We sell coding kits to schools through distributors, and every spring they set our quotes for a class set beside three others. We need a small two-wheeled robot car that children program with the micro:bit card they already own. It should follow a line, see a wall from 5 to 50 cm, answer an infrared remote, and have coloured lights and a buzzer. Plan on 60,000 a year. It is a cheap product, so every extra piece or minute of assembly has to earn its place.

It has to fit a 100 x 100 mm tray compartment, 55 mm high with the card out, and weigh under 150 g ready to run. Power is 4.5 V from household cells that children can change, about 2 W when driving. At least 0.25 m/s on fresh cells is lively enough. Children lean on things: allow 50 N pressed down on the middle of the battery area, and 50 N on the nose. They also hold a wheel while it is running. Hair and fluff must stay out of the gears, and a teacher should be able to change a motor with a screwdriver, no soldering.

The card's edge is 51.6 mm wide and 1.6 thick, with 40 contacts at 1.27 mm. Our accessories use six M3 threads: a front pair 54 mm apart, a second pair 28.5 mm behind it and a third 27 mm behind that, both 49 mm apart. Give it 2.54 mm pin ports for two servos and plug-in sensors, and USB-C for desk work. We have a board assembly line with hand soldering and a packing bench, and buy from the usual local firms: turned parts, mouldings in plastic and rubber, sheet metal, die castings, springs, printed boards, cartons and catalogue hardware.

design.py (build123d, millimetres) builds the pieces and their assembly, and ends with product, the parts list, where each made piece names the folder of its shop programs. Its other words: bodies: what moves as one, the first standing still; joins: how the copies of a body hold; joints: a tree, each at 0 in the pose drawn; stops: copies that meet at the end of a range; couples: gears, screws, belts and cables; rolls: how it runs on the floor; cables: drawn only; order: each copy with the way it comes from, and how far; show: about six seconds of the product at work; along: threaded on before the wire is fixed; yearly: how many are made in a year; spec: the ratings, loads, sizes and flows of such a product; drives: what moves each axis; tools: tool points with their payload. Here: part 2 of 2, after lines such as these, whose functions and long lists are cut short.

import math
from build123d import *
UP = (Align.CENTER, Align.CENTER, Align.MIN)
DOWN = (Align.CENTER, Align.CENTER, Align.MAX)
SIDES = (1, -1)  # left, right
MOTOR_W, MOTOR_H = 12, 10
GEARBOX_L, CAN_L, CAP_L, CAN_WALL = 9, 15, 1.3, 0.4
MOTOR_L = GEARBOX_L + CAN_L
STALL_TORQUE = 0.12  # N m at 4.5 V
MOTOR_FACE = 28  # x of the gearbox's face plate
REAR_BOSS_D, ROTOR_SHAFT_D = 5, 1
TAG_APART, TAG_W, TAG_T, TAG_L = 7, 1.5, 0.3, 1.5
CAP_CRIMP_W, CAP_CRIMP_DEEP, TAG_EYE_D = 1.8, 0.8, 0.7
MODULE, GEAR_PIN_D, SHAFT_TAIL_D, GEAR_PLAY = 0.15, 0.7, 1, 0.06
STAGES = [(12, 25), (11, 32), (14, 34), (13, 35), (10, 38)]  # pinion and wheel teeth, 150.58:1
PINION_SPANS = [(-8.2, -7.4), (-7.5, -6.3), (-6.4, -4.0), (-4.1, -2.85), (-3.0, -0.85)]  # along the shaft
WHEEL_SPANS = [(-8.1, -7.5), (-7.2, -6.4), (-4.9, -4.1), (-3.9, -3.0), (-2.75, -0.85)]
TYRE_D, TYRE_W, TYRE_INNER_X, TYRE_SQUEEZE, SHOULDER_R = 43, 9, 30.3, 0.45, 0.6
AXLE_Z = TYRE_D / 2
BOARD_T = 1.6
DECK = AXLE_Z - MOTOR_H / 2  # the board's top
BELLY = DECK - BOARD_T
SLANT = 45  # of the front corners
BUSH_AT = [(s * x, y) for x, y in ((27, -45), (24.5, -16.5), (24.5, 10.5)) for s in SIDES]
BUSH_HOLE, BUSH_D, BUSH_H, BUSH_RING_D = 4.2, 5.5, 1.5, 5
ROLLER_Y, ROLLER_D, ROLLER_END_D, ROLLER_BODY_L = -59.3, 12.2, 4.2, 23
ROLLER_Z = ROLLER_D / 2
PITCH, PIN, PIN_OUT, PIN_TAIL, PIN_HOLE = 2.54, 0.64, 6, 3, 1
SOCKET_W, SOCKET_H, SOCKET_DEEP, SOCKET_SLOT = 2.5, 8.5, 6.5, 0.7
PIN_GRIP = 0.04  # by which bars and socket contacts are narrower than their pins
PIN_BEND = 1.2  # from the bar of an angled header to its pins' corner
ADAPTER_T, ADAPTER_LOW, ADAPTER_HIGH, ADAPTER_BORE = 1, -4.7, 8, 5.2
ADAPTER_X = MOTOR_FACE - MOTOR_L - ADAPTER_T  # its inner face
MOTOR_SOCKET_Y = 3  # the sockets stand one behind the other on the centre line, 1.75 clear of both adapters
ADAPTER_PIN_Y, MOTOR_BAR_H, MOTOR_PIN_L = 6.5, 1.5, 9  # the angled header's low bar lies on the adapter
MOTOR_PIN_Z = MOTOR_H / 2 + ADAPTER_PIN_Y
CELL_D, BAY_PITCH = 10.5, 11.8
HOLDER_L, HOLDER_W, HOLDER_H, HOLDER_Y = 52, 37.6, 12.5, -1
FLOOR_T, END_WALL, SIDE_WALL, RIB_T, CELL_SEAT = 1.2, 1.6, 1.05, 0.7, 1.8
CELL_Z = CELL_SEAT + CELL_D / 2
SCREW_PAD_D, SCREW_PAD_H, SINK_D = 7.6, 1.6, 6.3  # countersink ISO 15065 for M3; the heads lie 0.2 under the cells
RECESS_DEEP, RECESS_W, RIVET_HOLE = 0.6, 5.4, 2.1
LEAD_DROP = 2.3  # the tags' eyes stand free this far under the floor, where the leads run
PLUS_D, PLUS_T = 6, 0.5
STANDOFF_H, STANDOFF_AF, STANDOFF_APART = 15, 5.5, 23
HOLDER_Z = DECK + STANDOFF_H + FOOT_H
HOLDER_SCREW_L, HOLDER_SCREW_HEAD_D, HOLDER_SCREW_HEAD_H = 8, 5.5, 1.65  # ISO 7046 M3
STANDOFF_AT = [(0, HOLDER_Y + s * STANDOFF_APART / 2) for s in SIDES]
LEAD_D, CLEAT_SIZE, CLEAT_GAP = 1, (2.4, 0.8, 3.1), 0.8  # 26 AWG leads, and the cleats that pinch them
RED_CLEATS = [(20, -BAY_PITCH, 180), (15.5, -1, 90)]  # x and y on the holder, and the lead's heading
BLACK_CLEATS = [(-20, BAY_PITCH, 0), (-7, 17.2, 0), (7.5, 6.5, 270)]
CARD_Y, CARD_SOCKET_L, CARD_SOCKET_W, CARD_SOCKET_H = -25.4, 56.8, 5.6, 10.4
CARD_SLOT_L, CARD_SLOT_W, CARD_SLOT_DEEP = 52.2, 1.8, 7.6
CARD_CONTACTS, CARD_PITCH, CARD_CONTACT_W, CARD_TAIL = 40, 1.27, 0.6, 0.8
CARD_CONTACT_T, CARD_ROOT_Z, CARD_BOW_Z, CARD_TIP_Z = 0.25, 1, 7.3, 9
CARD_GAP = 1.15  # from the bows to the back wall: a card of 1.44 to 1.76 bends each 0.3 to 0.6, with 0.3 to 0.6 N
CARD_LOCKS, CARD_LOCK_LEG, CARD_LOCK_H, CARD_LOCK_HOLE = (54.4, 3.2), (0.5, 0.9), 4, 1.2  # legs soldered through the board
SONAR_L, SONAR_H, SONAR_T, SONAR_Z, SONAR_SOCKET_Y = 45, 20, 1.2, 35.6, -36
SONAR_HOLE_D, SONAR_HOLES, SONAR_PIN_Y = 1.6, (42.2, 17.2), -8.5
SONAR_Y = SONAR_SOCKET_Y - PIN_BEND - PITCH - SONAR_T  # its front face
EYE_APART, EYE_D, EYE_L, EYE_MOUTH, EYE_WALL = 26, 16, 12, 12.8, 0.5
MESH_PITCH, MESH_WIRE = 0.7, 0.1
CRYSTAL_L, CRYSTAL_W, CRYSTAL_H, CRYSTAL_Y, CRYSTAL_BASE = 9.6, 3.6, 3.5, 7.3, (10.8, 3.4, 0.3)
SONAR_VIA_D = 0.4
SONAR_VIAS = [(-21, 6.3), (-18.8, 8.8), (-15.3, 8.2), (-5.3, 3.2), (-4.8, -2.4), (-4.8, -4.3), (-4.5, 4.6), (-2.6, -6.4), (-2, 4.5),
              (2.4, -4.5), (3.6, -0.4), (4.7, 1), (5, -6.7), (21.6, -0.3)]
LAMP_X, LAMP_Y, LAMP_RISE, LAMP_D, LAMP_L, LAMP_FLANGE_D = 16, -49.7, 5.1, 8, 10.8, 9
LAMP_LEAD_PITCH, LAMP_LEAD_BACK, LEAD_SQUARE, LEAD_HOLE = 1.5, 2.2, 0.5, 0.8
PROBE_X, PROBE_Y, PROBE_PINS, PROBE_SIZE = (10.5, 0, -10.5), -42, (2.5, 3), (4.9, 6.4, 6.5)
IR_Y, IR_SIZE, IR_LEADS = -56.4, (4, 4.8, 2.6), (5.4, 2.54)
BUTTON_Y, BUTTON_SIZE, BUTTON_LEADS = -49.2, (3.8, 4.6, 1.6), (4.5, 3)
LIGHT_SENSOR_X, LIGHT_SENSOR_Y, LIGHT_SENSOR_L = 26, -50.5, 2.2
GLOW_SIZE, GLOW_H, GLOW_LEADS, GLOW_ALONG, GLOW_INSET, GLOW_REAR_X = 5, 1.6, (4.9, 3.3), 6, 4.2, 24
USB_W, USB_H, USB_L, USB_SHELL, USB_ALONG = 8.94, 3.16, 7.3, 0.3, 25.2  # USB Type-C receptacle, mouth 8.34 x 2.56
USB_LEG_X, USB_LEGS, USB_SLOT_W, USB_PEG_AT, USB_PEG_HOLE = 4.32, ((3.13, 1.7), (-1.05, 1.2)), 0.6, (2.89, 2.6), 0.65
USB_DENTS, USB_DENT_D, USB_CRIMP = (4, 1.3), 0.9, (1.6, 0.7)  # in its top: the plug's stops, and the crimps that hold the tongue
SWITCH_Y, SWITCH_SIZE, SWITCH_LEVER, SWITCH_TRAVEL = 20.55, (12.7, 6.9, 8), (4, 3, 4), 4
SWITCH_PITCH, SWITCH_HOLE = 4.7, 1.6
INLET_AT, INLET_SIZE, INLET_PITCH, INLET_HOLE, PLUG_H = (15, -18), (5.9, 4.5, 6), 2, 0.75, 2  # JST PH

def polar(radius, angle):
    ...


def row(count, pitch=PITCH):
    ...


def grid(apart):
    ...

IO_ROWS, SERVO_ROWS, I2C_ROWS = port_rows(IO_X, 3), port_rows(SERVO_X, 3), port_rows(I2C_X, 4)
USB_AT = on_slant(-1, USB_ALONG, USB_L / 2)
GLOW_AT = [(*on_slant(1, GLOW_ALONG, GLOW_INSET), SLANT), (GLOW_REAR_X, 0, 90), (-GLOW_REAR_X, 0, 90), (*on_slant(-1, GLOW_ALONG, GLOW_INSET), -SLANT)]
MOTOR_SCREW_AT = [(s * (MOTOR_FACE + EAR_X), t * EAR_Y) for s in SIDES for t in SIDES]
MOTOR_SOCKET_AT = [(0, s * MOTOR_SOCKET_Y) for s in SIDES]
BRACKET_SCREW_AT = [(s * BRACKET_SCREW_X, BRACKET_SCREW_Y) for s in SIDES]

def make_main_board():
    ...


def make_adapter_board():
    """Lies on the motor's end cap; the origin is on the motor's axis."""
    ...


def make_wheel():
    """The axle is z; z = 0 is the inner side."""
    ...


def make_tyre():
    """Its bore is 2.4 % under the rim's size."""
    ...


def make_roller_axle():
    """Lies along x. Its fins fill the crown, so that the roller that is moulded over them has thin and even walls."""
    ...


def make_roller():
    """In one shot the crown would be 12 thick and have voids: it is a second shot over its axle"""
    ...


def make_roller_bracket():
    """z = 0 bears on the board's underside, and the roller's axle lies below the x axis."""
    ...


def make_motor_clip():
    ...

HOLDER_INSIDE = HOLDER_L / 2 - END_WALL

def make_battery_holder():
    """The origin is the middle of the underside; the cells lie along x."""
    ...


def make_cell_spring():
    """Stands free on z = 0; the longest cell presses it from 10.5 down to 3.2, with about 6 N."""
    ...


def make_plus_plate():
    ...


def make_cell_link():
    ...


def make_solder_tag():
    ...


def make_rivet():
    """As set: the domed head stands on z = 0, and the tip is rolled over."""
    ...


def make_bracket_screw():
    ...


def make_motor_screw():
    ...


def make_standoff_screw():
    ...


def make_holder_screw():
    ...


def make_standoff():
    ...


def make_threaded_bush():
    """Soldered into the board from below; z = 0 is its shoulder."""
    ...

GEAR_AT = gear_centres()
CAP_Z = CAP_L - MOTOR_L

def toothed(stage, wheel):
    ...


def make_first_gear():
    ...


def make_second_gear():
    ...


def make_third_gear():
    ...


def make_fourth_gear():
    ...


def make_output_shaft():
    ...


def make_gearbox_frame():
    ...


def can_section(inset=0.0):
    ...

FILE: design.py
def make_motor_can():
    with BuildPart() as can:
        with BuildSketch(Plane.XY.offset(CAP_Z)):
            add(can_section())
        extrude(amount=CAN_L - CAP_L)
        with BuildSketch(Plane.XY.offset(CAP_Z)):
            add(can_section(CAN_WALL))
        extrude(amount=CAN_L - CAP_L - CAN_WALL, mode=Mode.SUBTRACT)
        with Locations((0, 0, -GEARBOX_L)):
            Cylinder(1.5, 1.4, align=DOWN)  # front bush
        Hole((ROTOR_SHAFT_D + GEAR_PLAY) / 2)
        with Locations(*[(x, y, -GEARBOX_L - CAN_L / 2) for x, y in grid((4, MOTOR_H))]):  # dents that place the magnets
            Box(0.8, 0.4, 4.5, mode=Mode.SUBTRACT)
    return can.part


def make_motor_magnet():
    with BuildPart() as magnet:
        with BuildSketch(Plane.XY.offset(-GEARBOX_L - 1.5)):
            add(can_section(CAN_WALL))
            Circle(3.9, mode=Mode.SUBTRACT)
            Polygon((0, 0), polar(MOTOR_W, -58), polar(MOTOR_W, 58), align=None, mode=Mode.INTERSECT)
        extrude(amount=-8.5)
    return magnet.part


def make_motor_brush():
    """Solder tag and the leaf that lies on the commutator."""
    with BuildPart() as brush:
        with Locations((TAG_APART / 2, 0, -MOTOR_L - TAG_L)):
            Box(TAG_T, TAG_W, TAG_L + CAP_L + 1.2, align=UP)
        fillet(brush.edges().filter_by(Axis.X).group_by(Axis.Z)[0], 0.5)
        with Locations((TAG_APART / 2, 0, TAG_W / 2 - MOTOR_L - TAG_L)):
            Cylinder(TAG_EYE_D / 2, TAG_T, rotation=(0, 90, 0), mode=Mode.SUBTRACT)
        with BuildSketch(Plane.XY.offset(CAP_Z + 0.3)):
            Polygon((TAG_APART / 2, TAG_W / 2 - 0.12), (TAG_APART / 2, TAG_W / 2), (2, 1.22), (-0.8, 1.22), (-0.8, 1.1), (2, 1.1), align=None)
        extrude(amount=0.9)
    return brush.part


def make_motor_cap():
    with BuildPart() as cap:
        with BuildSketch(Plane.XY.offset(-MOTOR_L)):
            add(can_section())
        extrude(amount=CAP_L)
        with Locations((0, 0, -MOTOR_L)):
            Cylinder(REAR_BOSS_D / 2, ADAPTER_T - 0.1, align=DOWN)
            Cylinder((ROTOR_SHAFT_D + GEAR_PLAY) / 2, CAP_L, align=UP, mode=Mode.SUBTRACT)  # rear bush
            with GridLocations(TAG_APART, 0, 2, 1):
                Box(TAG_T, TAG_W, CAP_L, align=UP, mode=Mode.SUBTRACT)
            with GridLocations(MOTOR_W, 0, 2, 1):  # notches into which the can is crimped
                Box(2 * CAP_CRIMP_DEEP, CAP_CRIMP_W, CAP_L / 2, align=UP, mode=Mode.SUBTRACT)
    return cap.part


CORE_Z, CORE_L, CORE_R, POLE_W = -18.7, 6.5, 3.65, 1  # rotor's iron


def make_motor_rotor():
    with BuildPart() as rotor:
        with BuildSketch(Plane.XY.offset(CORE_Z)):
            Circle(CORE_R)
            Circle(CORE_R - 0.5, mode=Mode.SUBTRACT)
            with PolarLocations(CORE_R, 3, start_angle=60):
                Rectangle(2, 1, mode=Mode.SUBTRACT)
            with PolarLocations(CORE_R / 2 - 0.1, 3):
                Rectangle(CORE_R - 0.2, POLE_W)
        extrude(amount=CORE_L)
        with Locations((0, 0, 0.05 - MOTOR_L)):
            Cylinder(ROTOR_SHAFT_D / 2, MOTOR_L - 0.05 + PINION_SPANS[0][0], align=UP)
        with Locations((0, 0, CAP_Z + 0.1)):
            Cylinder(1.1, 2.2, align=UP)  # commutator
        add(toothed(0, False))
    return rotor.part


def make_rotor_winding():
    with BuildPart() as winding:
        with BuildSketch(Plane.YZ.offset(1.1)):
            with Locations((0, CORE_Z + CORE_L / 2)):
                RectangleRounded(POLE_W + 2, CORE_L + 2, 1)
                Rectangle(POLE_W, CORE_L, mode=Mode.SUBTRACT)
        coil = extrude(amount=1.6, mode=Mode.PRIVATE)
        with PolarLocations(0, 3):
            add(coil)
    return winding.part


# ---------------------------------------------------------------- headers and sockets: a row lies along x, z = 0 is the board
def header_bar(count, height=PITCH):
    with BuildPart() as bar:
        with BuildSketch():
            Rectangle(count * PITCH, PITCH)
            with GridLocations(PITCH, PITCH, count + 1, 2):
                RegularPolygon(0.35, 4, mode=Mode.SUBTRACT)
            with GridLocations(PITCH, 0, count, 1):
                Rectangle(PIN, PIN - PIN_GRIP, mode=Mode.SUBTRACT)
        extrude(amount=height)
    return bar.part


def header_pins(count):
    with BuildPart() as pins:
        with Locations(*[(x, 0, -PIN_TAIL) for x in row(count)]):
            Box(PIN, PIN, PIN_TAIL + PITCH + PIN_OUT, align=UP)
        chamfer(pins.edges().group_by(Axis.Z)[-1], 0.2)
    return pins.part


def make_triple_bar():
    return header_bar(3)


def make_double_bar():
    return header_bar(2)


def make_motor_bar():
    return header_bar(2, MOTOR_BAR_H)


def make_sonar_bar():
    return header_bar(4)


def make_triple_pins():
    return header_pins(3)


def make_double_pins():
    return header_pins(2)


def angled_pins(count, down, back):
    """Pins that point down z from their corner at the origin, and whose tails run back along -y."""
    with BuildPart() as pins:
        with BuildSketch(*[Plane.YZ.offset(x) for x in row(count)]) as section:
            h = PIN / 2
            Polygon((h, h), (-back, h), (-back, -h), (-h, -h), (-h, -down), (h, -down), align=None)
            fillet(section.vertices().sort_by_distance((h, h, 0))[0], PIN)
        extrude(amount=PIN / 2, both=True)
    return pins.part


def make_motor_pins():
    return angled_pins(2, MOTOR_PIN_L, ADAPTER_X + ADAPTER_T + 0.9)


def make_sonar_pins():
    return angled_pins(4, 7.5, PIN_BEND + PITCH + SONAR_T + 0.9)


def pin_socket(count):
    with BuildPart() as socket:
        Box(count * PITCH + 0.5, SOCKET_W, SOCKET_H, align=UP)
        with Locations(*[(x, 0, SOCKET_H) for x in row(count)]):
            Box(SOCKET_SLOT, PIN - PIN_GRIP, SOCKET_DEEP, align=DOWN, mode=Mode.SUBTRACT)
        with BuildSketch(Plane.XY.offset(SOCKET_H)):
            with GridLocations(PITCH, 0, count, 1):
                Rectangle(SOCKET_SLOT + 0.8, SOCKET_SLOT + 0.8)
        extrude(amount=-0.45, taper=45, mode=Mode.SUBTRACT)
        with GridLocations(PITCH, 0, count, 1):
            Box(PIN, 0.3, PIN_TAIL, align=DOWN)
    return socket.part


def make_motor_socket():
    return pin_socket(2)


def make_sonar_socket():
    return pin_socket(4)


CARD_STEM_Y = -CARD_SLOT_W / 2 - 0.7


def make_card_contacts():
    """Each has a tail on the board in front, and a bow that stands into the slot; they are drawn free, without the card."""
    toe, stem, bow = -CARD_SOCKET_W / 2 - CARD_TAIL, CARD_STEM_Y, CARD_SLOT_W / 2 - CARD_GAP
    line = [(toe, 0), (stem, 0), (stem, 3), (bow, CARD_BOW_Z), (stem + 0.5, CARD_TIP_Z)]
    with BuildPart() as contacts:
        with BuildSketch(*[Plane.YZ.offset(x) for x in row(CARD_CONTACTS, CARD_PITCH)]):
            Polygon(*line, *[(y - CARD_CONTACT_T, z) for y, z in line[:1:-1]], (stem - CARD_CONTACT_T, CARD_CONTACT_T), (toe, CARD_CONTACT_T), align=None)
        extrude(amount=CARD_CONTACT_W / 2, both=True)
    return contacts.part


def make_card_locks():
    """A staple moulded into each end of the socket; its two legs are soldered through the board and take the card's leverage."""
    thick, wide = CARD_LOCK_LEG
    with BuildPart() as locks:
        with BuildSketch(*[Plane.YZ.offset(x) for x in row(2, CARD_LOCKS[0])]):
            with Locations((0, -PIN_TAIL)):
                Rectangle(CARD_LOCKS[1] + wide, PIN_TAIL + CARD_LOCK_H, align=(Align.CENTER, Align.MIN))
                Rectangle(CARD_LOCKS[1] - wide, PIN_TAIL + CARD_LOCK_H - wide, align=(Align.CENTER, Align.MIN), mode=Mode.SUBTRACT)
        extrude(amount=thick / 2, both=True)
        chamfer(locks.edges().filter_by(Axis.X).group_by(Axis.Z)[0], 0.3)
    return locks.part


def make_card_socket():
    with BuildPart() as socket:
        with BuildSketch():
            RectangleRounded(CARD_SOCKET_L, CARD_SOCKET_W, 1.2)
        extrude(amount=CARD_SOCKET_H)
        fillet(socket.edges().group_by(Axis.Z)[-1], 0.5)
        with Locations((0, 0, CARD_SOCKET_H)):
            Box(CARD_SLOT_L, CARD_SLOT_W, CARD_SLOT_DEEP, align=DOWN, mode=Mode.SUBTRACT)
        chamfer(socket.faces().sort_by(Axis.Z)[-1].inner_wires()[0].edges(), 0.7)
        with Locations((0, -CARD_SOCKET_W / 2)):  # room over the tails
            Box(CARD_SLOT_L - 1, 2 * (CARD_SOCKET_W - CARD_SLOT_W) / 2, 0.3, align=UP, mode=Mode.SUBTRACT)
        with Locations(*[(x, CARD_STEM_Y - CARD_CONTACT_T / 2) for x in row(CARD_CONTACTS, CARD_PITCH)]):  # each contact is held at its root
            Box(CARD_CONTACT_W, CARD_CONTACT_T, CARD_ROOT_Z, align=UP, mode=Mode.SUBTRACT)
        with Locations(*[(x, CARD_STEM_Y + 0.1, CARD_ROOT_Z) for x in row(CARD_CONTACTS, CARD_PITCH)]):  # and has room to bend above it
            Box(CARD_CONTACT_W + 0.1, 1.5, CARD_TIP_Z + 0.3 - CARD_ROOT_Z, align=UP, mode=Mode.SUBTRACT)
        add(make_card_locks(), mode=Mode.SUBTRACT)
    return socket.part


def make_battery_socket():
    length, width, height = INLET_SIZE
    with BuildPart() as socket:
        Box(length, width, height, align=UP)
        with Locations((0, 0, height)):
            Box(length - 1, width - 1, height - 1.5, align=DOWN, mode=Mode.SUBTRACT)
        with Locations((0, -width / 2, height)):
            Box(2, 2, height - 2.5, align=DOWN, mode=Mode.SUBTRACT)  # keyway
        with Locations(*[(x, 0, -PIN_TAIL) for x in row(2, INLET_PITCH)]):
            Box(LEAD_SQUARE, LEAD_SQUARE, PIN_TAIL + height - 1, align=UP)
    return socket.part


def make_battery_plug():
    """z = 0 bears on the socket's rim."""
    length, width, height = INLET_SIZE
    with BuildPart() as plug:
        Box(length, width, PLUG_H, align=UP)
        Box(length - 1, width - 1, height - 1.6, align=DOWN)
        with Locations((0, 0.5 - width / 2)):
            Box(1.8, 1, height - 2.7, align=DOWN)  # key
        with GridLocations(INLET_PITCH, 0, 2, 1):
            Box(LEAD_SQUARE, LEAD_SQUARE - PIN_GRIP, height, align=DOWN, mode=Mode.SUBTRACT)
            Box(LEAD_D + 0.3, LEAD_D + 0.5, PLUG_H, align=UP, mode=Mode.SUBTRACT)
    return plug.part


def make_usb_shell():
    """The mouth faces -y."""
    with BuildPart() as shell:
        with BuildSketch(Plane.XZ):
            with Locations((0, USB_H / 2)):
                RectangleRounded(USB_W, USB_H, 1.3)
                RectangleRounded(USB_W - 2 * USB_SHELL, USB_H - 2 * USB_SHELL, 1.3 - USB_SHELL, mode=Mode.SUBTRACT)
        extrude(amount=USB_L / 2, both=True)
        for y, length in USB_LEGS:
            with Locations(*[(s * USB_LEG_X, y - 0.05, USB_H / 2) for s in SIDES]):
                Box(USB_SHELL, length - 0.5, USB_H / 2 + 1, align=DOWN)
        with Locations(*[(s * USB_LEG_X, 1, 0.9) for s in SIDES]):  # windows where the legs were lanced
            Box(1.2, 2.2, 0.7, mode=Mode.SUBTRACT)
        with Locations(*[(x, USB_DENTS[1], USB_H) for x in row(2, USB_DENTS[0])]):
            Cone(USB_DENT_D / 4, USB_DENT_D / 2, USB_SHELL / 2, align=DOWN, mode=Mode.SUBTRACT)
        with Locations(*[(x, (USB_L - USB_CRIMP[1]) / 2, USB_H) for x in row(2, USB_DENTS[0])]):
            Box(*USB_CRIMP, USB_SHELL / 2, align=DOWN, mode=Mode.SUBTRACT)
    return shell.part


def make_usb_tongue():
    with BuildPart() as tongue:
        with BuildSketch(Plane.XZ.offset(-USB_L / 2)):
            with Locations((0, USB_H / 2)):
                RectangleRounded(USB_W - 2 * USB_SHELL, USB_H - 2 * USB_SHELL, 1.3 - USB_SHELL)
        extrude(amount=1.1)
        with Locations((0, 0.6, USB_H / 2)):
            Box(6.7, 5, 0.7)
    return tongue.part


def make_switch_body():
    length, width, height = SWITCH_SIZE
    with BuildPart() as body:
        Box(length - 0.4, width - 0.4, height, align=UP)
        with Locations((0, 0, height)):
            Box(length, width, height - 0.8, align=DOWN)  # steel frame
            Box(SWITCH_LEVER[0] + SWITCH_TRAVEL + 0.04, SWITCH_LEVER[1] + 0.2, 1, align=DOWN, mode=Mode.SUBTRACT)
        with GridLocations(SWITCH_PITCH, 0, 3, 1):
            Box(1.2, 0.4, PIN_TAIL, align=DOWN)
    return body.part


def make_switch_lever():
    with BuildPart() as lever:
        with Locations((0, 0, SWITCH_SIZE[2] - 0.95)):
            Box(*SWITCH_LEVER[:2], SWITCH_LEVER[2] + 0.95, align=UP)
        chamfer(lever.edges().group_by(Axis.Z)[-1], 0.3)
    return lever.part


# ---------------------------------------------------------------- lights and sensors
def make_headlight():
    """Shines along -y from its flange at the origin."""
    with BuildPart() as lamp:
        with BuildSketch(Plane.XZ):
            Circle(LAMP_FLANGE_D / 2)
            with Locations((-LAMP_D / 2, 0)):
                Rectangle(2, LAMP_D, align=(Align.MAX, Align.CENTER), mode=Mode.SUBTRACT)  # flat that marks pin 1
        extrude(amount=1.8)
        with BuildSketch():
            with BuildLine():
                neck = (LAMP_D / 2 - 0.05, LAMP_D / 2 - LAMP_L)
                Polyline((0, -LAMP_L), (0, 0), (neck[0], 0), neck)
                TangentArc(neck, (0, -LAMP_L), tangent=(0, -1))
            make_face()
        revolve(axis=Axis.Y)
    return lamp.part


def make_headlight_leads():
    h, down = LEAD_SQUARE / 2, LAMP_RISE + BOARD_T + 0.8
    with BuildPart() as leads:
        with BuildSketch(*[Plane.YZ.offset(x) for x in row(4, LAMP_LEAD_PITCH)]) as section:
            Polygon((0, h), (0, -h), (LAMP_LEAD_BACK - h, -h), (LAMP_LEAD_BACK - h, -down), (LAMP_LEAD_BACK + h, -down), (LAMP_LEAD_BACK + h, h), align=None)
            fillet(section.vertices().sort_by_distance((LAMP_LEAD_BACK + h, h, 0))[0], 2 * LEAD_SQUARE)
        extrude(amount=h, both=True)
    return leads.part


def make_line_probe():
    """Hangs under z = 0, with emitter and receiver looking down."""
    with BuildPart() as probe:
        Box(*PROBE_SIZE, align=DOWN)
        with Locations(*[(0, y, -PROBE_SIZE[2]) for y in row(2, PROBE_PINS[1])]):
            Cylinder(1.35, 1.4, align=UP, mode=Mode.SUBTRACT)
        with Locations(*[(0, y, 1.4 - PROBE_SIZE[2]) for y in row(2, PROBE_PINS[1])]):
            Sphere(1.2)
    return probe.part


def make_probe_leads():
    with BuildPart() as leads:
        with Locations(*grid(PROBE_PINS)):
            Box(LEAD_SQUARE, LEAD_SQUARE, BOARD_T + 2.3, align=UP)
    return leads.part


def make_solder_cone():
    with BuildPart() as cone:
        Cone(0.75, 0.38, 1.2, align=UP)
        Box(LEAD_SQUARE, LEAD_SQUARE, 1.2, align=UP, mode=Mode.SUBTRACT)
    return cone.part


def make_ir_receiver():
    with BuildPart() as receiver:
        Box(*IR_SIZE, align=UP)
        chamfer(receiver.edges().group_by(Axis.Z)[-1], 0.15)
        with Locations((0, 0, IR_SIZE[2] - 0.2)):
            Sphere(1.65)
    return receiver.part


def gull_wings(body_w, apart, height):
    """Four leads that leave a body's sides and step down onto their pads."""
    side, toe = body_w / 2, apart[0] / 2 + 0.5
    with BuildPart() as leads:
        with BuildSketch(*[Plane.XZ.offset(y) for y in row(2, apart[1])]):
            Polygon((side, height - 0.2), (side + 0.15, height - 0.2), (side + 0.25, 0), (toe, 0), (toe, 0.25), (side + 0.45, 0.25), (side + 0.35, height), (side, height), align=None)
        extrude(amount=0.3, both=True)
        mirror(about=Plane.YZ)
    return leads.part


def make_ir_leads():
    return gull_wings(IR_SIZE[0], IR_LEADS, 1.2)


def make_button_body():
    with BuildPart() as body:
        Box(*BUTTON_SIZE, align=UP)
        chamfer(body.edges().filter_by(Axis.Z), 0.3)
        add(gull_wings(BUTTON_SIZE[0], BUTTON_LEADS, 0.7))
    return body.part


def make_button_key():
    with BuildPart() as key:
        with BuildSketch(Plane.XY.offset(BUTTON_SIZE[2])):
            RectangleRounded(3, 2.6, 0.9)
        extrude(amount=1.1)
        fillet(key.edges().group_by(Axis.Z)[-1], 0.25)
    return key.part


def make_light_sensor():
    with BuildPart() as sensor:
        Box(1.4, LIGHT_SENSOR_L, 0.5, align=UP)
        Cylinder(0.68, 1, align=UP)
        fillet(sensor.edges().group_by(Axis.Z)[-1], 0.4)
    return sensor.part


def make_glow_led():
    """Hangs under z = 0."""
    with BuildPart() as led:
        Box(GLOW_SIZE, GLOW_SIZE, GLOW_H, align=DOWN)
        with Locations((0, 0, -GLOW_H)):
            Cone(2, 1.7, 0.4, align=UP, mode=Mode.SUBTRACT)
        with Locations(*grid(GLOW_LEADS)):
            Box(0.5, 0.9, 0.9, align=DOWN)
    return led.part


# ---------------------------------------------------------------- rangefinder: z = 0 is its board's front, y is up
def make_sonar_board():
    with BuildPart() as board:
        Box(SONAR_L, SONAR_H, SONAR_T, align=DOWN)
        with Locations(*grid(SONAR_HOLES)):
            Hole(SONAR_HOLE_D / 2)
        with Locations(*[(x, SONAR_PIN_Y) for x in row(4)]):
            Hole(PIN_HOLE / 2)
        with Locations(*SONAR_VIAS):
            Hole(SONAR_VIA_D / 2)
    return board.part


def make_sonar_chips():
    with BuildPart() as chips:
        with Locations((-EYE_APART / 2, 0, -SONAR_T), (EYE_APART / 2, 0, -SONAR_T)):
            Box(3.9, 9, 1.5, align=DOWN)  # amplifier and driver
        with Locations((0, 2, -SONAR_T)):
            Box(4.9, 3.9, 1.5, align=DOWN)  # timer
    return chips.part


def make_sonar_pads():
    """Tinned rings round the corner holes, and the solder on the four pins."""
    with BuildPart() as pads:
        with Locations(*grid(SONAR_HOLES)):
            Cylinder(SONAR_HOLE_D / 2 + 0.2, 0.05, align=UP)
            Hole(SONAR_HOLE_D / 2)
        with Locations(*[(x, SONAR_PIN_Y) for x in row(4)]):
            Cone(0.8, 0.5, 0.6, align=UP)
            Box(PIN, PIN, 2, mode=Mode.SUBTRACT)
    return pads.part


def make_sonar_crystal():
    with BuildPart() as crystal:
        Box(*CRYSTAL_BASE, align=UP)
        with BuildSketch():
            SlotOverall(CRYSTAL_L + 0.9, CRYSTAL_W + 0.9)
        extrude(amount=0.6)
        with BuildSketch():
            SlotOverall(CRYSTAL_L, CRYSTAL_W)
        extrude(amount=CRYSTAL_H)
        fillet(crystal.edges().group_by(Axis.Z)[-1], 0.4)
    return crystal.part


def make_transducer_can():
    with BuildPart() as can:
        Cylinder(EYE_D / 2, EYE_L, align=UP)
        fillet(can.edges().group_by(Axis.Z)[-1], 0.45)
        Cylinder(EYE_D / 2 - EYE_WALL, EYE_L - EYE_WALL, align=UP, mode=Mode.SUBTRACT)
        Hole(EYE_MOUTH / 2)
    return can.part


def make_transducer_liner():
    """Black base and sleeve, with the ring on which the piezo disc rests."""
    with BuildPart() as liner:
        Cylinder(EYE_D / 2 - EYE_WALL, EYE_L - EYE_WALL - MESH_WIRE, align=UP)
        with Locations((0, 0, 4)):
            Cylinder(EYE_MOUTH / 2 + 0.3, EYE_L, align=UP, mode=Mode.SUBTRACT)
            Cylinder(3, 1.5, align=UP)
            Cylinder(2.3, 1.5, align=UP, mode=Mode.SUBTRACT)
    return liner.part


def make_transducer_disc():
    with BuildPart() as disc:
        with Locations((0, 0, 5.5)):
            Cylinder(5, 0.5, align=UP)
    return disc.part


def make_transducer_cone():
    with BuildPart() as cone:
        with BuildSketch(Plane.XZ):
            Polygon((0, 6), (0.8, 6), (3.5, 7.7), (3.5, 7.9), (0.8, 6.25), (0, 6.6), align=None)
        revolve(axis=Axis.Z)
    return cone.part


def make_transducer_mesh():
    rim = EYE_D / 2 - EYE_WALL
    with BuildPart() as mesh:
        for layer in (0, 1):  # warp and weft
            with BuildSketch(Plane.XY.offset(EYE_L - EYE_WALL - layer * MESH_WIRE / 2).rotated((0, 0, 90 * layer))):
                with GridLocations(MESH_PITCH, 0, int(EYE_MOUTH / MESH_PITCH) + 1, 1):
                    Rectangle(MESH_WIRE, EYE_D)
                Circle(rim, mode=Mode.INTERSECT)
            extrude(amount=-MESH_WIRE / 2)
    return mesh.part


# ---------------------------------------------------------------- places
def deck(x, y, turn=0, rise=0):
    return Pos(x, y, DECK + rise) * Rot(0, 0, turn)


def belly(x, y, turn=0):
    return Pos(x, y, BELLY) * Rot(0, 0, turn)


def across(x, y, z):
    """z of the piece points to the robot's left, and its y up."""
    return Location(Plane((x, y, z), x_dir=(0, 1, 0), z_dir=(1, 0, 0)))


HALVES = [Rot(0, 0, 0), Rot(0, 0, 180)]  # the right drive is the left one turned round
MOTORS = [half * across(MOTOR_FACE, 0, AXLE_Z) for half in HALVES]
WHEELS = [half * across(TYRE_INNER_X, 0, AXLE_Z) for half in HALVES]
WHEEL_TURNS = [Rot(0, 0, 0), Rot(0, 0, -360 / STAGES[-1][1])]  # the right wheel stands one gear tooth further on
SONAR = Location(Plane((0, SONAR_Y, SONAR_Z), x_dir=(1, 0, 0), z_dir=(0, -1, 0)))
EYES = [SONAR * Pos(s * EYE_APART / 2, 0) for s in SIDES]
HOLDER_ENDS = [Pos(0, HOLDER_Y, HOLDER_Z + CELL_Z) * half for half in HALVES]
INWARD = Rot(0, 180, 0)
PLUS_AT = [(HOLDER_ENDS[0], BAY_PITCH), (HOLDER_ENDS[0], -BAY_PITCH), (HOLDER_ENDS[1], 0)]
MINUS_AT = [(HOLDER_ENDS[0], 0), (HOLDER_ENDS[1], BAY_PITCH), (HOLDER_ENDS[1], -BAY_PITCH)]

if __name__ == "__main__":
    adapter, wheel, tyre, clip = make_adapter_board(), make_wheel(), make_tyre(), make_motor_clip()
    frame, can, cap, magnet, brush = make_gearbox_frame(), make_motor_can(), make_motor_cap(), make_motor_magnet(), make_motor_brush()
    rotor, winding, output = make_motor_rotor(), make_rotor_winding(), make_output_shaft()
    gear_1, gear_2, gear_3, gear_4 = make_first_gear(), make_second_gear(), make_third_gear(), make_fourth_gear()
    bar_2, bar_3, pins_2, pins_3 = make_double_bar(), make_triple_bar(), make_double_pins(), make_triple_pins()
    motor_bar, motor_pins, motor_socket, motor_screw = make_motor_bar(), make_motor_pins(), make_motor_socket(), make_motor_screw()
    spring, plus, link, tag, rivet = make_cell_spring(), make_plus_plate(), make_cell_link(), make_solder_tag(), make_rivet()
    standoff, standoff_screw, holder_screw, bracket_screw = make_standoff(), make_standoff_screw(), make_holder_screw(), make_bracket_screw()
    bush, lamp, lamp_leads, glow, light_sensor = make_threaded_bush(), make_headlight(), make_headlight_leads(), make_glow_led(), make_light_sensor()
    probe, probe_leads, solder = make_line_probe(), make_probe_leads(), make_solder_cone()
    eye, liner, disc, cone, mesh = make_transducer_can(), make_transducer_liner(), make_transducer_disc(), make_transducer_cone(), make_transducer_mesh()
    assembly = Compound(children=[
        belly(0, 0) * make_main_board(),  # Main board-1
        *[belly(x, y) * bush for x, y in BUSH_AT],  # Threaded bush
        deck(0, CARD_Y) * make_card_socket(),  # Card socket-1
        deck(0, CARD_Y) * make_card_contacts(),  # Card contacts-1
        deck(0, CARD_Y) * make_card_locks(),  # Card locks-1
        deck(0, SONAR_SOCKET_Y) * make_sonar_socket(),  # Sonar socket-1
        *[deck(x, y, 90) * motor_socket for x, y in MOTOR_SOCKET_AT],  # Motor socket
        deck(*INLET_AT) * make_battery_socket(),  # Battery socket-1
        deck(*USB_AT, -SLANT) * make_usb_shell(),  # USB shell-1
        deck(*USB_AT, -SLANT) * make_usb_tongue(),  # USB tongue-1
        deck(0, SWITCH_Y) * make_switch_body(),  # Power switch-1
        deck(-SWITCH_TRAVEL / 2, SWITCH_Y) * make_switch_lever(),  # Switch lever-1
        deck(*IO_ROWS[0]) * bar_3,  # Green IO bar-1
        deck(*IO_ROWS[1]) * bar_3,  # Red IO bar-1
        deck(*IO_ROWS[2]) * bar_3,  # Black IO bar-1
        *[deck(*at) * pins_3 for at in IO_ROWS],  # IO pins
        *[deck(*at) * bar_2 for at in (SERVO_ROWS[0], I2C_ROWS[0])],  # Green port bar
        *[deck(*at) * bar_2 for at in (SERVO_ROWS[1], I2C_ROWS[3])],  # Red port bar
        *[deck(*at) * bar_2 for at in (SERVO_ROWS[2], I2C_ROWS[2])],  # Black port bar
        deck(*I2C_ROWS[1]) * bar_2,  # Blue port bar-1
        *[deck(*at) * pins_2 for at in SERVO_ROWS + I2C_ROWS],  # Port pins
        *[deck(s * LAMP_X, LAMP_Y, rise=LAMP_RISE) * lamp for s in SIDES],  # Headlight
        *[deck(s * LAMP_X, LAMP_Y, rise=LAMP_RISE) * lamp_leads for s in SIDES],  # Headlight leads
        *[belly(x, PROBE_Y) * probe for x in PROBE_X],  # Line probe
        *[belly(x, PROBE_Y) * probe_leads for x in PROBE_X],  # Probe leads
        *[deck(x + dx, PROBE_Y + dy) * solder for x in PROBE_X for dx, dy in grid(PROBE_PINS)],  # Solder cone
        deck(0, IR_Y) * make_ir_receiver(),  # IR receiver-1
        deck(0, IR_Y) * make_ir_leads(),  # IR leads-1
        deck(0, BUTTON_Y) * make_button_body(),  # Button body-1
        deck(0, BUTTON_Y) * make_button_key(),  # Button key-1
        *[deck(s * LIGHT_SENSOR_X, LIGHT_SENSOR_Y, s * SLANT) * light_sensor for s in SIDES],  # Light sensor
        *[belly(*at) * glow for at in GLOW_AT],  # Underside LED
        belly(0, ROLLER_Y) * make_roller_bracket(),  # Roller bracket-1
        Pos(0, ROLLER_Y, ROLLER_Z) * make_roller_axle(),  # Roller axle-1
        Pos(0, ROLLER_Y, ROLLER_Z) * make_roller(),  # Roller-1
        *[deck(x, y) * bracket_screw for x, y in BRACKET_SCREW_AT],  # Bracket screw
        *[at * frame for at in MOTORS],  # Gearbox frame
        *[at * can for at in MOTORS],  # Motor can
        *[at * cap for at in MOTORS],  # Motor cap
        *[at * half * magnet for at in MOTORS for half in HALVES],  # Motor magnet
        *[at * half * brush for at in MOTORS for half in HALVES],  # Motor brush
        *[at * rotor for at in MOTORS],  # Motor rotor
        *[at * winding for at in MOTORS],  # Rotor winding
        *[at * Pos(*GEAR_AT[1]) * gear_1 for at in MOTORS],  # First gear
        *[at * Pos(*GEAR_AT[2]) * gear_2 for at in MOTORS],  # Second gear
        *[at * Pos(*GEAR_AT[3]) * gear_3 for at in MOTORS],  # Third gear
        *[at * Pos(*GEAR_AT[4]) * gear_4 for at in MOTORS],  # Fourth gear
        *[at * turn * output for at, turn in zip(MOTORS, WHEEL_TURNS)],  # Output shaft
        *[at * Pos(0, 0, -MOTOR_L) * INWARD * adapter for at in MOTORS],  # Adapter board

        *[half * across(ADAPTER_X - MOTOR_BAR_H, MOTOR_SOCKET_Y, DECK + MOTOR_PIN_Z) * motor_bar for half in HALVES],  # Motor header bar
        *[half * deck(0, MOTOR_SOCKET_Y, 90, MOTOR_PIN_Z) * motor_pins for half in HALVES],  # Motor header pins
        *[half * deck(MOTOR_FACE, 0) * clip for half in HALVES],  # Motor clip
        *[belly(x, y) * INWARD * motor_screw for x, y in MOTOR_SCREW_AT],  # Motor screw
        *[at * turn * wheel for at, turn in zip(WHEELS, WHEEL_TURNS)],  # Wheel
        *[at * turn * tyre for at, turn in zip(WHEELS, WHEEL_TURNS)],  # Tyre
        *[deck(x, y) * standoff for x, y in STANDOFF_AT],  # Standoff
        *[belly(x, y) * INWARD * standoff_screw for x, y in STANDOFF_AT],  # Standoff screw
        Pos(0, HOLDER_Y, HOLDER_Z) * make_battery_holder(),  # Battery holder-1
        *[Pos(x, y, HOLDER_Z + SCREW_PAD_H) * holder_screw for x, y in STANDOFF_AT],  # Holder screw
        *[end * across(HOLDER_INSIDE, y, 0) * INWARD * spring for end, y in MINUS_AT],  # Cell spring
        *[end * across(HOLDER_INSIDE, y, 0) * INWARD * plus for end, y in PLUS_AT],  # Plus plate
        *[end * across(HOLDER_INSIDE - PLUS_T, y, 0) * INWARD * rivet for end, y in MINUS_AT + PLUS_AT],  # Rivet
        *[end * across(HOLDER_L / 2 - RECESS_DEEP, BAY_PITCH / 2, 0) * link for end in HOLDER_ENDS],  # Cell link
        *[end * across(HOLDER_L / 2 - RECESS_DEEP, -BAY_PITCH, 0) * tag for end in HOLDER_ENDS],  # Solder tag
        deck(*INLET_AT, rise=INLET_SIZE[2]) * make_battery_plug(),  # Battery plug-1
        SONAR * make_sonar_board(),  # Sonar board-1
        SONAR * make_sonar_chips(),  # Sonar chips-1
        SONAR * make_sonar_pads(),  # Sonar pads-1
        SONAR * Pos(0, CRYSTAL_Y) * make_sonar_crystal(),  # Sonar crystal-1
        SONAR * Pos(0, SONAR_PIN_Y, -SONAR_T - PITCH) * make_sonar_bar(),  # Sonar bar-1
        Pos(0, SONAR_SOCKET_Y, SONAR_Z + SONAR_PIN_Y) * make_sonar_pins(),  # Sonar pins-1
        *[at * eye for at in EYES],  # Transducer can
        *[at * liner for at in EYES],  # Transducer liner
        *[at * disc for at in EYES],  # Transducer disc
        *[at * cone for at in EYES],  # Transducer cone
        *[at * mesh for at in EYES],  # Transducer mesh
    ])


def copies(name, count):
    return [f"{name}-{k + 1}" for k in range(count)]


def bought(name, finish, material, grams, **more):
    return {"bought": name, "finish": finish, "material": material, "grams": grams, **more}


def thread(male, d, pitch, start, end):
    return [{"male": male, "d": d, "pitch": pitch, "from": [0, 0, start], "to": [0, 0, end]}]


GEARMOTOR = "micro metal gear motor N20 with 150:1 spur gearbox, 4.5 V, 133 rpm, 0.53 A stalled"
SONAR_UNIT = "ultrasonic rangefinder module HC-SR04, 5 V 15 mA"
CARD_UNIT = "micro:bit edge connector socket, 40 contacts at 1.27 mm, upright, surface-mount, with through-hole board locks"
USB_UNIT = "USB Type-C receptacle, 16 contacts, top-mount"
SWITCH_UNIT = "power slide switch, SPDT, 3 A, body 12.7 x 6.9, 4 mm travel"
HEADER_3, HEADER_2 = "colour-coded port header, 3 pins at 2.54 mm, 3 A", "colour-coded port header, 2 pins at 2.54 mm, 3 A"
ANGLED_HEADER = "right-angle plug header, 2 pins at 2.54 mm, 1.5 mm bar, 3 A"
LAMP_UNIT = "RGB LED 8 mm, diffused, common anode, 20 mA"
PROBE_UNIT = "reflective infrared sensor ITR20001/T"
IR_UNIT = "infrared receiver IRM-H638T, 38 kHz, 3.3 V"
BUTTON_UNIT = "tact switch 4.6 x 3.8, surface-mount"
NYLON, BRASS = "PA6-GF30", "brass"

pieces = {
    "Main board": {"folder": "main_board", "material": "FR4", "finish": "black plastic"},
    "Adapter board": {"folder": "adapter_board", "material": "FR4", "finish": "black plastic"},
    "Wheel": {"folder": "wheel", "material": "ABS", "finish": "white plastic"},
    "Tyre": {"folder": "tyre", "material": "rubber NR", "finish": "black rubber"},
    "Roller": {"folder": "roller", "material": "acetal (POM)", "finish": "white plastic"},
    "Roller axle": {"folder": "roller_axle", "material": "acetal (POM)", "finish": "white plastic"},
    "Roller bracket": {"folder": "roller_bracket", "material": "PA6", "finish": "white plastic"},
    "Motor clip": {"folder": "motor_clip", "material": "ABS", "finish": "black plastic"},
    "Battery holder": {"folder": "battery_holder", "material": "PP", "finish": "black plastic"},
    "Cell spring": {"folder": "cell_spring", "material": "spring steel", "finish": "nickel", "flexible": True},
    "Plus plate": {"folder": "plus_plate", "material": "brass C260", "finish": "nickel"},
    "Cell link": {"folder": "cell_link", "material": "brass C260", "finish": "nickel"},
    "Solder tag": {"folder": "solder_tag", "material": "brass C260", "finish": "tin"},
    "Rivet": bought("semi-tubular rivet 2 x 3, oval head, nickel-plated brass, grips 1.8", "nickel", BRASS, 0.09, set=True),
    "Bracket screw": {"bought": "TAPPING 2.9x9.5", "finish": "chrome"},
    "Motor screw": {"bought": "TAPPING 2.2x9.5"},
    "Standoff screw": bought("pan head screw ISO 7045 M3x6, cross recess, with locking patch", "zinc steel", "steel", 0.68, threads=thread(True, 3, 0.5, 0, -6)),
    "Holder screw": bought("countersunk screw ISO 7046 M3x8, cross recess, with locking patch", "zinc steel", "steel", 0.53,
                           threads=thread(True, 3, 0.5, -HOLDER_SCREW_HEAD_H, -HOLDER_SCREW_L)),
    "Standoff": bought("hexagon standoff M3 x 15, female-female, 5.5 across flats, brass", "brass", BRASS, 2.64,
                       threads=thread(False, 3, 0.5, 0, STANDOFF_H / 2) + thread(False, 3, 0.5, STANDOFF_H, STANDOFF_H / 2)),
    "Threaded bush": bought("solder nut M3, 5.5 x 1.5, tinned brass", "tin", BRASS, 0.29, threads=thread(False, 3, 0.5, BOARD_T, -BUSH_H)),
    "Gearbox frame": bought(GEARMOTOR, "brass", BRASS, 2.4),
    "Motor can": bought(GEARMOTOR, "zinc steel", "steel", 1.8),
    "Motor cap": bought(GEARMOTOR, "black plastic", NYLON, 0.2),
    "Motor magnet": bought(GEARMOTOR, "dark grey plastic", "ferrite", 0.68),
    "Motor brush": bought(GEARMOTOR, "brass", "phosphor bronze", 0.02),
    "Motor rotor": bought(GEARMOTOR, "steel", "steel", 1.05),
    "Rotor winding": bought(GEARMOTOR, "copper", "copper", 0.6),
    "First gear": bought(GEARMOTOR, "brass", BRASS, 0.07),
    "Second gear": bought(GEARMOTOR, "steel", "steel", 0.15),
    "Third gear": bought(GEARMOTOR, "steel", "steel", 0.14),
    "Fourth gear": bought(GEARMOTOR, "steel", "steel", 0.16),
    "Output shaft": bought(GEARMOTOR, "steel", "steel", 0.88),
    "Motor header bar": bought(ANGLED_HEADER, "black plastic", NYLON, 0.04),
    "Motor header pins": bought(ANGLED_HEADER, "gold", BRASS, 0.09),
    "Motor socket": bought("closed-end board socket, 2 contacts at 2.54 mm, 3 A", "black plastic", NYLON, 0.1),
    "Sonar socket": bought("closed-end board socket, 4 contacts at 2.54 mm, 3 A", "black plastic", NYLON, 0.2),
    "Card socket": bought(CARD_UNIT, "#2b2b30 plastic", NYLON, 3.2),
    "Card contacts": bought(CARD_UNIT, "gold", "phosphor bronze", 0.55),
    "Card locks": bought(CARD_UNIT, "tin", BRASS, 0.11),
    "Battery socket": bought("JST B2B-PH-K socket, 2 poles, 2 A", "white plastic", "PA6", 0.15),
    "Battery plug": bought("JST PHR-2 plug with crimped 26 AWG leads, 2 A", "white plastic", "PA6", 0.5),
    "USB shell": bought(USB_UNIT, "nickel", "stainless steel", 0.4),
    "USB tongue": bought(USB_UNIT, "black plastic", NYLON, 0.15),
    "Power switch": bought(SWITCH_UNIT, "zinc steel", "steel", 1.54),
    "Switch lever": bought(SWITCH_UNIT, "black plastic", "acetal (POM)", 0.1),
    "Green IO bar": bought(HEADER_3, "#6f9a4e plastic", NYLON, 0.06),
    "Red IO bar": bought(HEADER_3, "#b8242f plastic", NYLON, 0.06),
    "Black IO bar": bought(HEADER_3, "black plastic", NYLON, 0.06),
    "IO pins": bought(HEADER_3, "gold", BRASS, 0.12),
    "Green port bar": bought(HEADER_2, "#6f9a4e plastic", NYLON, 0.04),
    "Red port bar": bought(HEADER_2, "#b8242f plastic", NYLON, 0.04),
    "Black port bar": bought(HEADER_2, "black plastic", NYLON, 0.04),
    "Blue port bar": bought(HEADER_2, "#2a6fb5 plastic", NYLON, 0.04),
    "Port pins": bought(HEADER_2, "gold", BRASS, 0.08),
    "Headlight": bought(LAMP_UNIT, "#c4c4ca plastic", "epoxy", 0.6),
    "Headlight leads": bought(LAMP_UNIT, "tin", "steel", 0.07),
    "Line probe": bought(PROBE_UNIT, "black plastic", "PC", 0.25),
    "Probe leads": bought(PROBE_UNIT, "tin", "steel", 0.03),
    "Solder cone": bought("lead-free solder SAC305", "tin", "tin", 0.007),
    "IR receiver": bought(IR_UNIT, "black plastic", "epoxy", 0.08),
    "IR leads": bought(IR_UNIT, "tin", "copper", 0.01),
    "Button body": bought(BUTTON_UNIT, "nickel", "stainless steel", 0.07),
    "Button key": bought(BUTTON_UNIT, "#e6e0d2 plastic", NYLON, 0.01),
    "Light sensor": bought("phototransistor, visible light, surface-mount with lens", "#cfc5a4 plastic", "epoxy", 0.005),
    "Underside LED": bought("addressable RGB LED WS2812B-V5, 5 x 5, 5 V, takes 3.3 V data", "white plastic", NYLON, 0.08),
    "Sonar board": bought(SONAR_UNIT, "#16407c plastic", "FR4", 2),
    "Sonar chips": bought(SONAR_UNIT, "black plastic", "epoxy", 0.35),
    "Sonar pads": bought(SONAR_UNIT, "tin", "tin", 0.02),
    "Sonar crystal": bought(SONAR_UNIT, "nickel", "steel", 0.5),
    "Sonar bar": bought(SONAR_UNIT, "black plastic", NYLON, 0.08),
    "Sonar pins": bought(SONAR_UNIT, "tin", BRASS, 0.18),
    "Transducer can": bought(SONAR_UNIT, "aluminium", "aluminium", 0.85),
    "Transducer liner": bought(SONAR_UNIT, "black plastic", "ABS", 1.1),
    "Transducer disc": bought(SONAR_UNIT, "#7d7462 plastic", "piezo ceramic", 0.3),
    "Transducer cone": bought(SONAR_UNIT, "aluminium", "aluminium", 0.02),
    "Transducer mesh": bought(SONAR_UNIT, "blackened steel", "steel", 0.018),
}

bodies = {"chassis": ["Main board-1"], "roller": ["Roller axle-1", "Roller-1"], "switch lever": ["Switch lever-1"]}
joints, couples, drives, motor_steps = [], [], [], []
TRAIN = [("rotor", "Motor rotor"), ("first gear", "First gear"), ("second gear", "Second gear"), ("third gear", "Third gear"),
         ("fourth gear", "Fourth gear"), ("wheel", "Output shaft")]
for n, (side, motor, way) in enumerate(zip(("left", "right"), MOTORS, SIDES), 1):
    for (name, piece), centre, span in reversed(list(zip(TRAIN, GEAR_AT, [PINION_SPANS[0], *WHEEL_SPANS]))):
        bodies[f"{side} {name}"] = [f"{piece}-{n}"]
        joints.append({"name": f"{side} {name}", "type": "hinge", "on": "chassis", "moves": f"{side} {name}",
                       "at": list((motor * Pos(*centre, span[1])).position), "axis": [1, 0, 0]})
    bodies[f"{side} rotor"].append(f"Rotor winding-{n}")
    bodies[f"{side} wheel"] += [f"Wheel-{n}", f"Tyre-{n}"]
    for (fast, fast_piece), (slow, slow_piece), (pinion, teeth) in reversed(list(zip(TRAIN, TRAIN[1:], STAGES))):
        couples.append({"follows": f"{side} {fast}", "drive": f"{side} {slow}", "ratio": -teeth / pinion,
                        "between": [f"{fast_piece}-{n}", f"{slow_piece}-{n}"], "unit": True})
    drives.append({"joint": f"{side} wheel", "by": [f"Motor can-{n}", f"Motor rotor-{n}"], "rated": 0.03, "peak": STALL_TORQUE, "speed": 798, "brake": False})
    unit = [f"{piece}-{n}" for piece in ("Gearbox frame", "Motor can", "Motor cap", "Rotor winding", *dict(TRAIN).values())]
    unit += [f"{piece}-{k}" for piece in ("Motor magnet", "Motor brush") for k in (2 * n - 1, 2 * n)]
    motor_steps += [
        {"group": f"{side} adapter", "steps": [
            {"put": [f"Adapter board-{n}"]},
            {"put": [f"Motor header bar-{n}", f"Motor header pins-{n}"], "from": [-way, 0, 0], "travel": 6}]},
        {"group": f"{side} motor", "steps": [
            {"put": unit},
            {"put": [f"@{side} adapter"], "from": [-way, 0, 0], "travel": 6},
            {"put": [f"Motor clip-{n}"], "from": [0, 0, 1], "travel": 15}]},
        {"put": [f"@{side} motor"], "from": [0, 0, 1], "travel": 20}]
joints += [
    {"name": "roller", "type": "hinge", "on": "chassis", "moves": "roller", "at": [0, ROLLER_Y, ROLLER_Z], "axis": [1, 0, 0]},
    {"name": "power", "type": "slide", "on": "chassis", "moves": "switch lever", "at": [0, SWITCH_Y, DECK + SWITCH_SIZE[2]], "axis": [1, 0, 0],
     "range": [0, SWITCH_TRAVEL], "holds_by": ["Switch lever-1", "Power switch-1"]}]

IO_BARS = ["Green IO bar-1", "Red IO bar-1", "Black IO bar-1"]
PORT_BARS = ["Green port bar-1", "Red port bar-1", "Black port bar-1", "Green port bar-2", "Blue port bar-1", "Black port bar-2", "Red port bar-2"]
SONAR_PARTS = [f"Sonar {part}-1" for part in ("board", "chips", "pads", "crystal", "bar", "pins")]
SONAR_PARTS += [copy for part in ("can", "liner", "disc", "cone", "mesh") for copy in copies(f"Transducer {part}", 2)]
SOLDERED = (copies("Threaded bush", 6) + copies("Motor socket", 2) + copies("IO pins", 3) + copies("Port pins", 7) + copies("Headlight leads", 2)
            + copies("Probe leads", 3) + copies("Solder cone", 12) + copies("Light sensor", 2) + copies("Underside LED", 4)
            + ["Card contacts-1", "Card locks-1", "Sonar socket-1", "Battery socket-1", "USB shell-1", "Power switch-1", "IR leads-1", "Button body-1"])
RIVETED = [("Cell spring-1", "Cell link-1"), ("Cell spring-2", "Cell link-2"), ("Cell spring-3", "Solder tag-2"),
           ("Plus plate-1", "Cell link-1"), ("Plus plate-2", "Solder tag-1"), ("Plus plate-3", "Cell link-2")]
joins = [[copy, "Main board-1", "solder"] for copy in SOLDERED]
joins += [[f"Rivet-{n}", strip, "stake"] for n, (_, strip) in enumerate(RIVETED, 1)]
joins += [["Roller-1", "Roller axle-1", "overmould"], ["Roller axle-1", "Roller bracket-1", "snap"]]  # it turns freely once snapped in
# Plugs and headers are held in their sockets by spring contacts and draw out by hand
joins += [["Battery plug-1", "Battery socket-1", "press"], ["Sonar pins-1", "Sonar socket-1", "press"]]
HEADERS = list(zip(IO_BARS + PORT_BARS, copies("IO pins", 3) + copies("Port pins", 7)))
joins += [[bar, pins, "press"] for bar, pins in HEADERS + [("Sonar bar-1", "Sonar pins-1"), *zip(copies("Motor header bar", 2), copies("Motor header pins", 2))]]
for n in (1, 2):
    joins += [[f"Motor header pins-{n}", f"Adapter board-{n}", "solder"], [f"Motor brush-{2 * n - 1}", f"Adapter board-{n}", "solder"],
              [f"Motor brush-{2 * n}", f"Adapter board-{n}", "solder"], [f"Motor header pins-{n}", f"Motor socket-{n}", "press"],
              [f"Wheel-{n}", f"Output shaft-{n}", "press"]]


def put(names, way, travel=15):
    return {"put": names, "from": way, "travel": travel}


ABOVE, BELOW, LEFT, RIGHT = [0, 0, 1], [0, 0, -1], [1, 0, 0], [-1, 0, 0]
order = [
    {"put": ["Main board-1"]},
    put(copies("Threaded bush", 6) + copies("Underside LED", 4), BELOW),
    put(copies("Light sensor", 2), ABOVE),
    put(["IR receiver-1", "IR leads-1"], ABOVE),
    put(["Button body-1", "Button key-1"], ABOVE),
    put(["USB shell-1", "USB tongue-1"], ABOVE),
    put(["Card socket-1", "Card contacts-1", "Card locks-1"], ABOVE),
    *[put([f"Line probe-{n}", f"Probe leads-{n}"], BELOW) for n in (1, 2, 3)],
    {"put": copies("Solder cone", 12), "in_place": "poured"},
    put(["Sonar socket-1", "Battery socket-1", *copies("Motor socket", 2)], ABOVE),
    put(["Power switch-1", "Switch lever-1"], ABOVE),
    *[put([bar, pins], ABOVE) for bar, pins in HEADERS],
    *[put([f"Headlight-{n}", f"Headlight leads-{n}"], ABOVE) for n in (1, 2)],
    {"group": "roller", "steps": [{"put": ["Roller axle-1"]}, put(["Roller-1"], ABOVE)]},  # moulded over it
    {"group": "roller set", "steps": [{"put": ["Roller bracket-1"]}, put(["@roller"], BELOW)]},
    put(["@roller set"], BELOW),
    put(copies("Bracket screw", 2), ABOVE),
    put(copies("Standoff", 2), ABOVE),
    put(copies("Standoff screw", 2), BELOW),
    *motor_steps,
    put(copies("Motor screw", 4), BELOW),
    # The leads are soldered into the tags' eyes before the tags go in. The rivets are rolled from outside, on a horn in the open tray.
    {"group": "holder", "steps": [
        {"put": ["Battery holder-1"]},
        put(["Cell link-1", "Solder tag-1"], LEFT, 5),
        put(["Cell link-2", "Solder tag-2"], RIGHT, 5),
        {"put": ["Cell spring-1", "Plus plate-1", "Plus plate-2"], "path": [[-4, 0, 0], [0, 0, 15]]},
        {"put": ["Cell spring-2", "Cell spring-3", "Plus plate-3"], "path": [[4, 0, 0], [0, 0, 15]]},
        put(["Rivet-1", "Rivet-4", "Rivet-5"], RIGHT, 20),
        put(["Rivet-2", "Rivet-3", "Rivet-6"], LEFT, 20)]},
    put(["Battery plug-1"], ABOVE),  # the leads lie in their cleats, and the holder is held up behind the socket
    put(["@holder"], ABOVE, 20),
    put(copies("Holder screw", 2), ABOVE, 20),
    *[step for n, out, back in ((1, LEFT, RIGHT), (2, RIGHT, LEFT)) for step in (
        {"group": f"wheel {n}", "steps": [{"put": [f"Wheel-{n}"]}, put([f"Tyre-{n}"], back)]}, put([f"@wheel {n}"], out))],
    put(SONAR_PARTS, ABOVE, 25),
]

# Rails
#   VBAT   three AAA cells, 3.5 to 5 V, 0.5 A driving, 1.9 A for moments with both motors stalled and two servos moving: red and black lead,
#          JST PH plug J1 (2 A), resettable fuse F1 (holds 1.1 A, trips by 2 A), power switch SW1 (3 A), which stops motors and servos;
#          a USB lead keeps only +5V and +3V3 alive
#   VM     VBAT behind the reverse-polarity FET Q1: the two motor bridges Q5 to Q12 (MOSFETs of 4 A, for 0.53 A stalled), servo ports,
#          buzzer, converter
#   +5V    step-up converter U3 from VM, through its 3 A diode D1 and resettable fuse F2 (holds 0.5 A, trips by 1 A), or USB port J6
#          with its TVS array U2: rangefinder (socket J5), four underside LEDs, the bridges' gate logic U13 and U14, and the regulator
#   +3V3   regulator U4 from +5V, 0.25 A: card socket J2, chassis chip U1, headlights, probes, light sensors, receiver, I/O and I2C ports
# Motors: U1's timer 16, U13, bridge Q5 to Q8, socket J3, adapter board, left motor; timer 17, U14, bridge Q9 to Q12, socket J4, adapter
#   board, right motor. A divider from +5V keeps each bridge off until U1's program drives it, also when +3V3 is shorted. The car rears
#   above 3.8 m/s2, so that program is to ramp the speed. No brakes, encoders or fans.
# Servos: U1's timers 1 and 2, port J8.
# Sensors: line probes and light sensors reach U1's analogue inputs by tracks; rangefinder and infrared receiver reach the card by tracks.
TAG_X = HOLDER_L / 2 - RECESS_DEEP
RUN_Z = HOLDER_Z - LEAD_DROP  # the leads run between clips and holder
PLUG_Z = DECK + INLET_SIZE[2] + PLUG_H
PLUS_X, MINUS_X = INLET_AT[0] + INLET_PITCH / 2, INLET_AT[0] - INLET_PITCH / 2


def under_holder(x, y, heading):
    return ["chassis", [x, HOLDER_Y + y, RUN_Z], [*polar(1, heading), 0]]


def through_cleat(x, y, heading):
    dx, dy = polar(CLEAT_SIZE[0] / 2, heading)
    return [under_holder(x - dx, y - dy, heading), under_holder(x + dx, y + dy, heading)]


cables = [  # only the last 30 mm or so of each are free, side by side over the left clip: enough to lift the holder off before the plug is drawn
    {"d": LEAD_D, "finish": "red rubber", "through": [
        under_holder(TAG_X, -BAY_PITCH, 180),
        *through_cleat(*RED_CLEATS[0]),
        under_holder(15.5, -8.5, 90),
        *through_cleat(*RED_CLEATS[1]),
        under_holder(12.3, 3.4, 180),
        under_holder(9.1, 0.2, 270),
        under_holder(9.1, -7, 270),
        under_holder(PLUS_X - 3, INLET_AT[1] - HOLDER_Y + 3.6, 310),
        ["chassis", [PLUS_X, INLET_AT[1], PLUG_Z], BELOW]]},
    {"d": LEAD_D, "finish": "black rubber", "through": [
        under_holder(-TAG_X, BAY_PITCH, 0),
        *through_cleat(*BLACK_CLEATS[0]),
        *through_cleat(*BLACK_CLEATS[1]),
        under_holder(0.5, 17.2, 0),
        under_holder(7.5, 10.2, 270),
        *through_cleat(*BLACK_CLEATS[2]),
        under_holder(7.5, -8, 270),
        under_holder(MINUS_X - 3.4, INLET_AT[1] - HOLDER_Y + 3, 318),
        ["chassis", [MINUS_X, INLET_AT[1], PLUG_Z], BELOW]]},
]

product = {
    "name": "Micro:Maqueen two-wheeled robot car",
    "yearly": 60000,
    "pieces": pieces,
    "bodies": bodies,
    "joins": joins,
    "joints": joints,
    "stops": [{"joint": "power", "at": at, "between": ["Switch lever-1", "Power switch-1"]} for at in (0, SWITCH_TRAVEL)],
    "couples": couples,
    "drives": drives,
    "tools": [{"on": "Battery holder-1", "at": [0, HOLDER_Y, HOLDER_Z + CELL_Z], "payload_kg": 0.045}],  # three cells, and the card, which stands in its socket
    "rolls": {"along": [0, -1, 0], "wheels": [["left wheel", "Tyre-1"], ["right wheel", "Tyre-2"], ["roller", "Roller-1"]]},
    "cables": cables,
    "order": order,
    "show": [
        {"move": {"power": SWITCH_TRAVEL}, "seconds": 0.6},
        {"light": True, "seconds": 0.6},
        {"move": {"roll": 135}, "seconds": 2.2},
        {"move": {"roll": 40}, "seconds": 1.4},
        {"move": {"roll": 100}, "seconds": 1.2}],
    "spec": {"size": [81, 85, None], "grams": 84, "volts": 4.5, "watts": 2,
             "loads": [{"on": "Battery holder-1", "newtons": 50, "way": BELOW, "at": [0, HOLDER_Y, HOLDER_Z + FLOOR_T]},
                       {"on": "Main board-1", "newtons": 50, "way": BELOW, "at": [0, IR_Y, DECK]},
                       *[{"joint": f"{side} wheel", "newton_metres": STALL_TORQUE} for side in ("left", "right")]]},
}
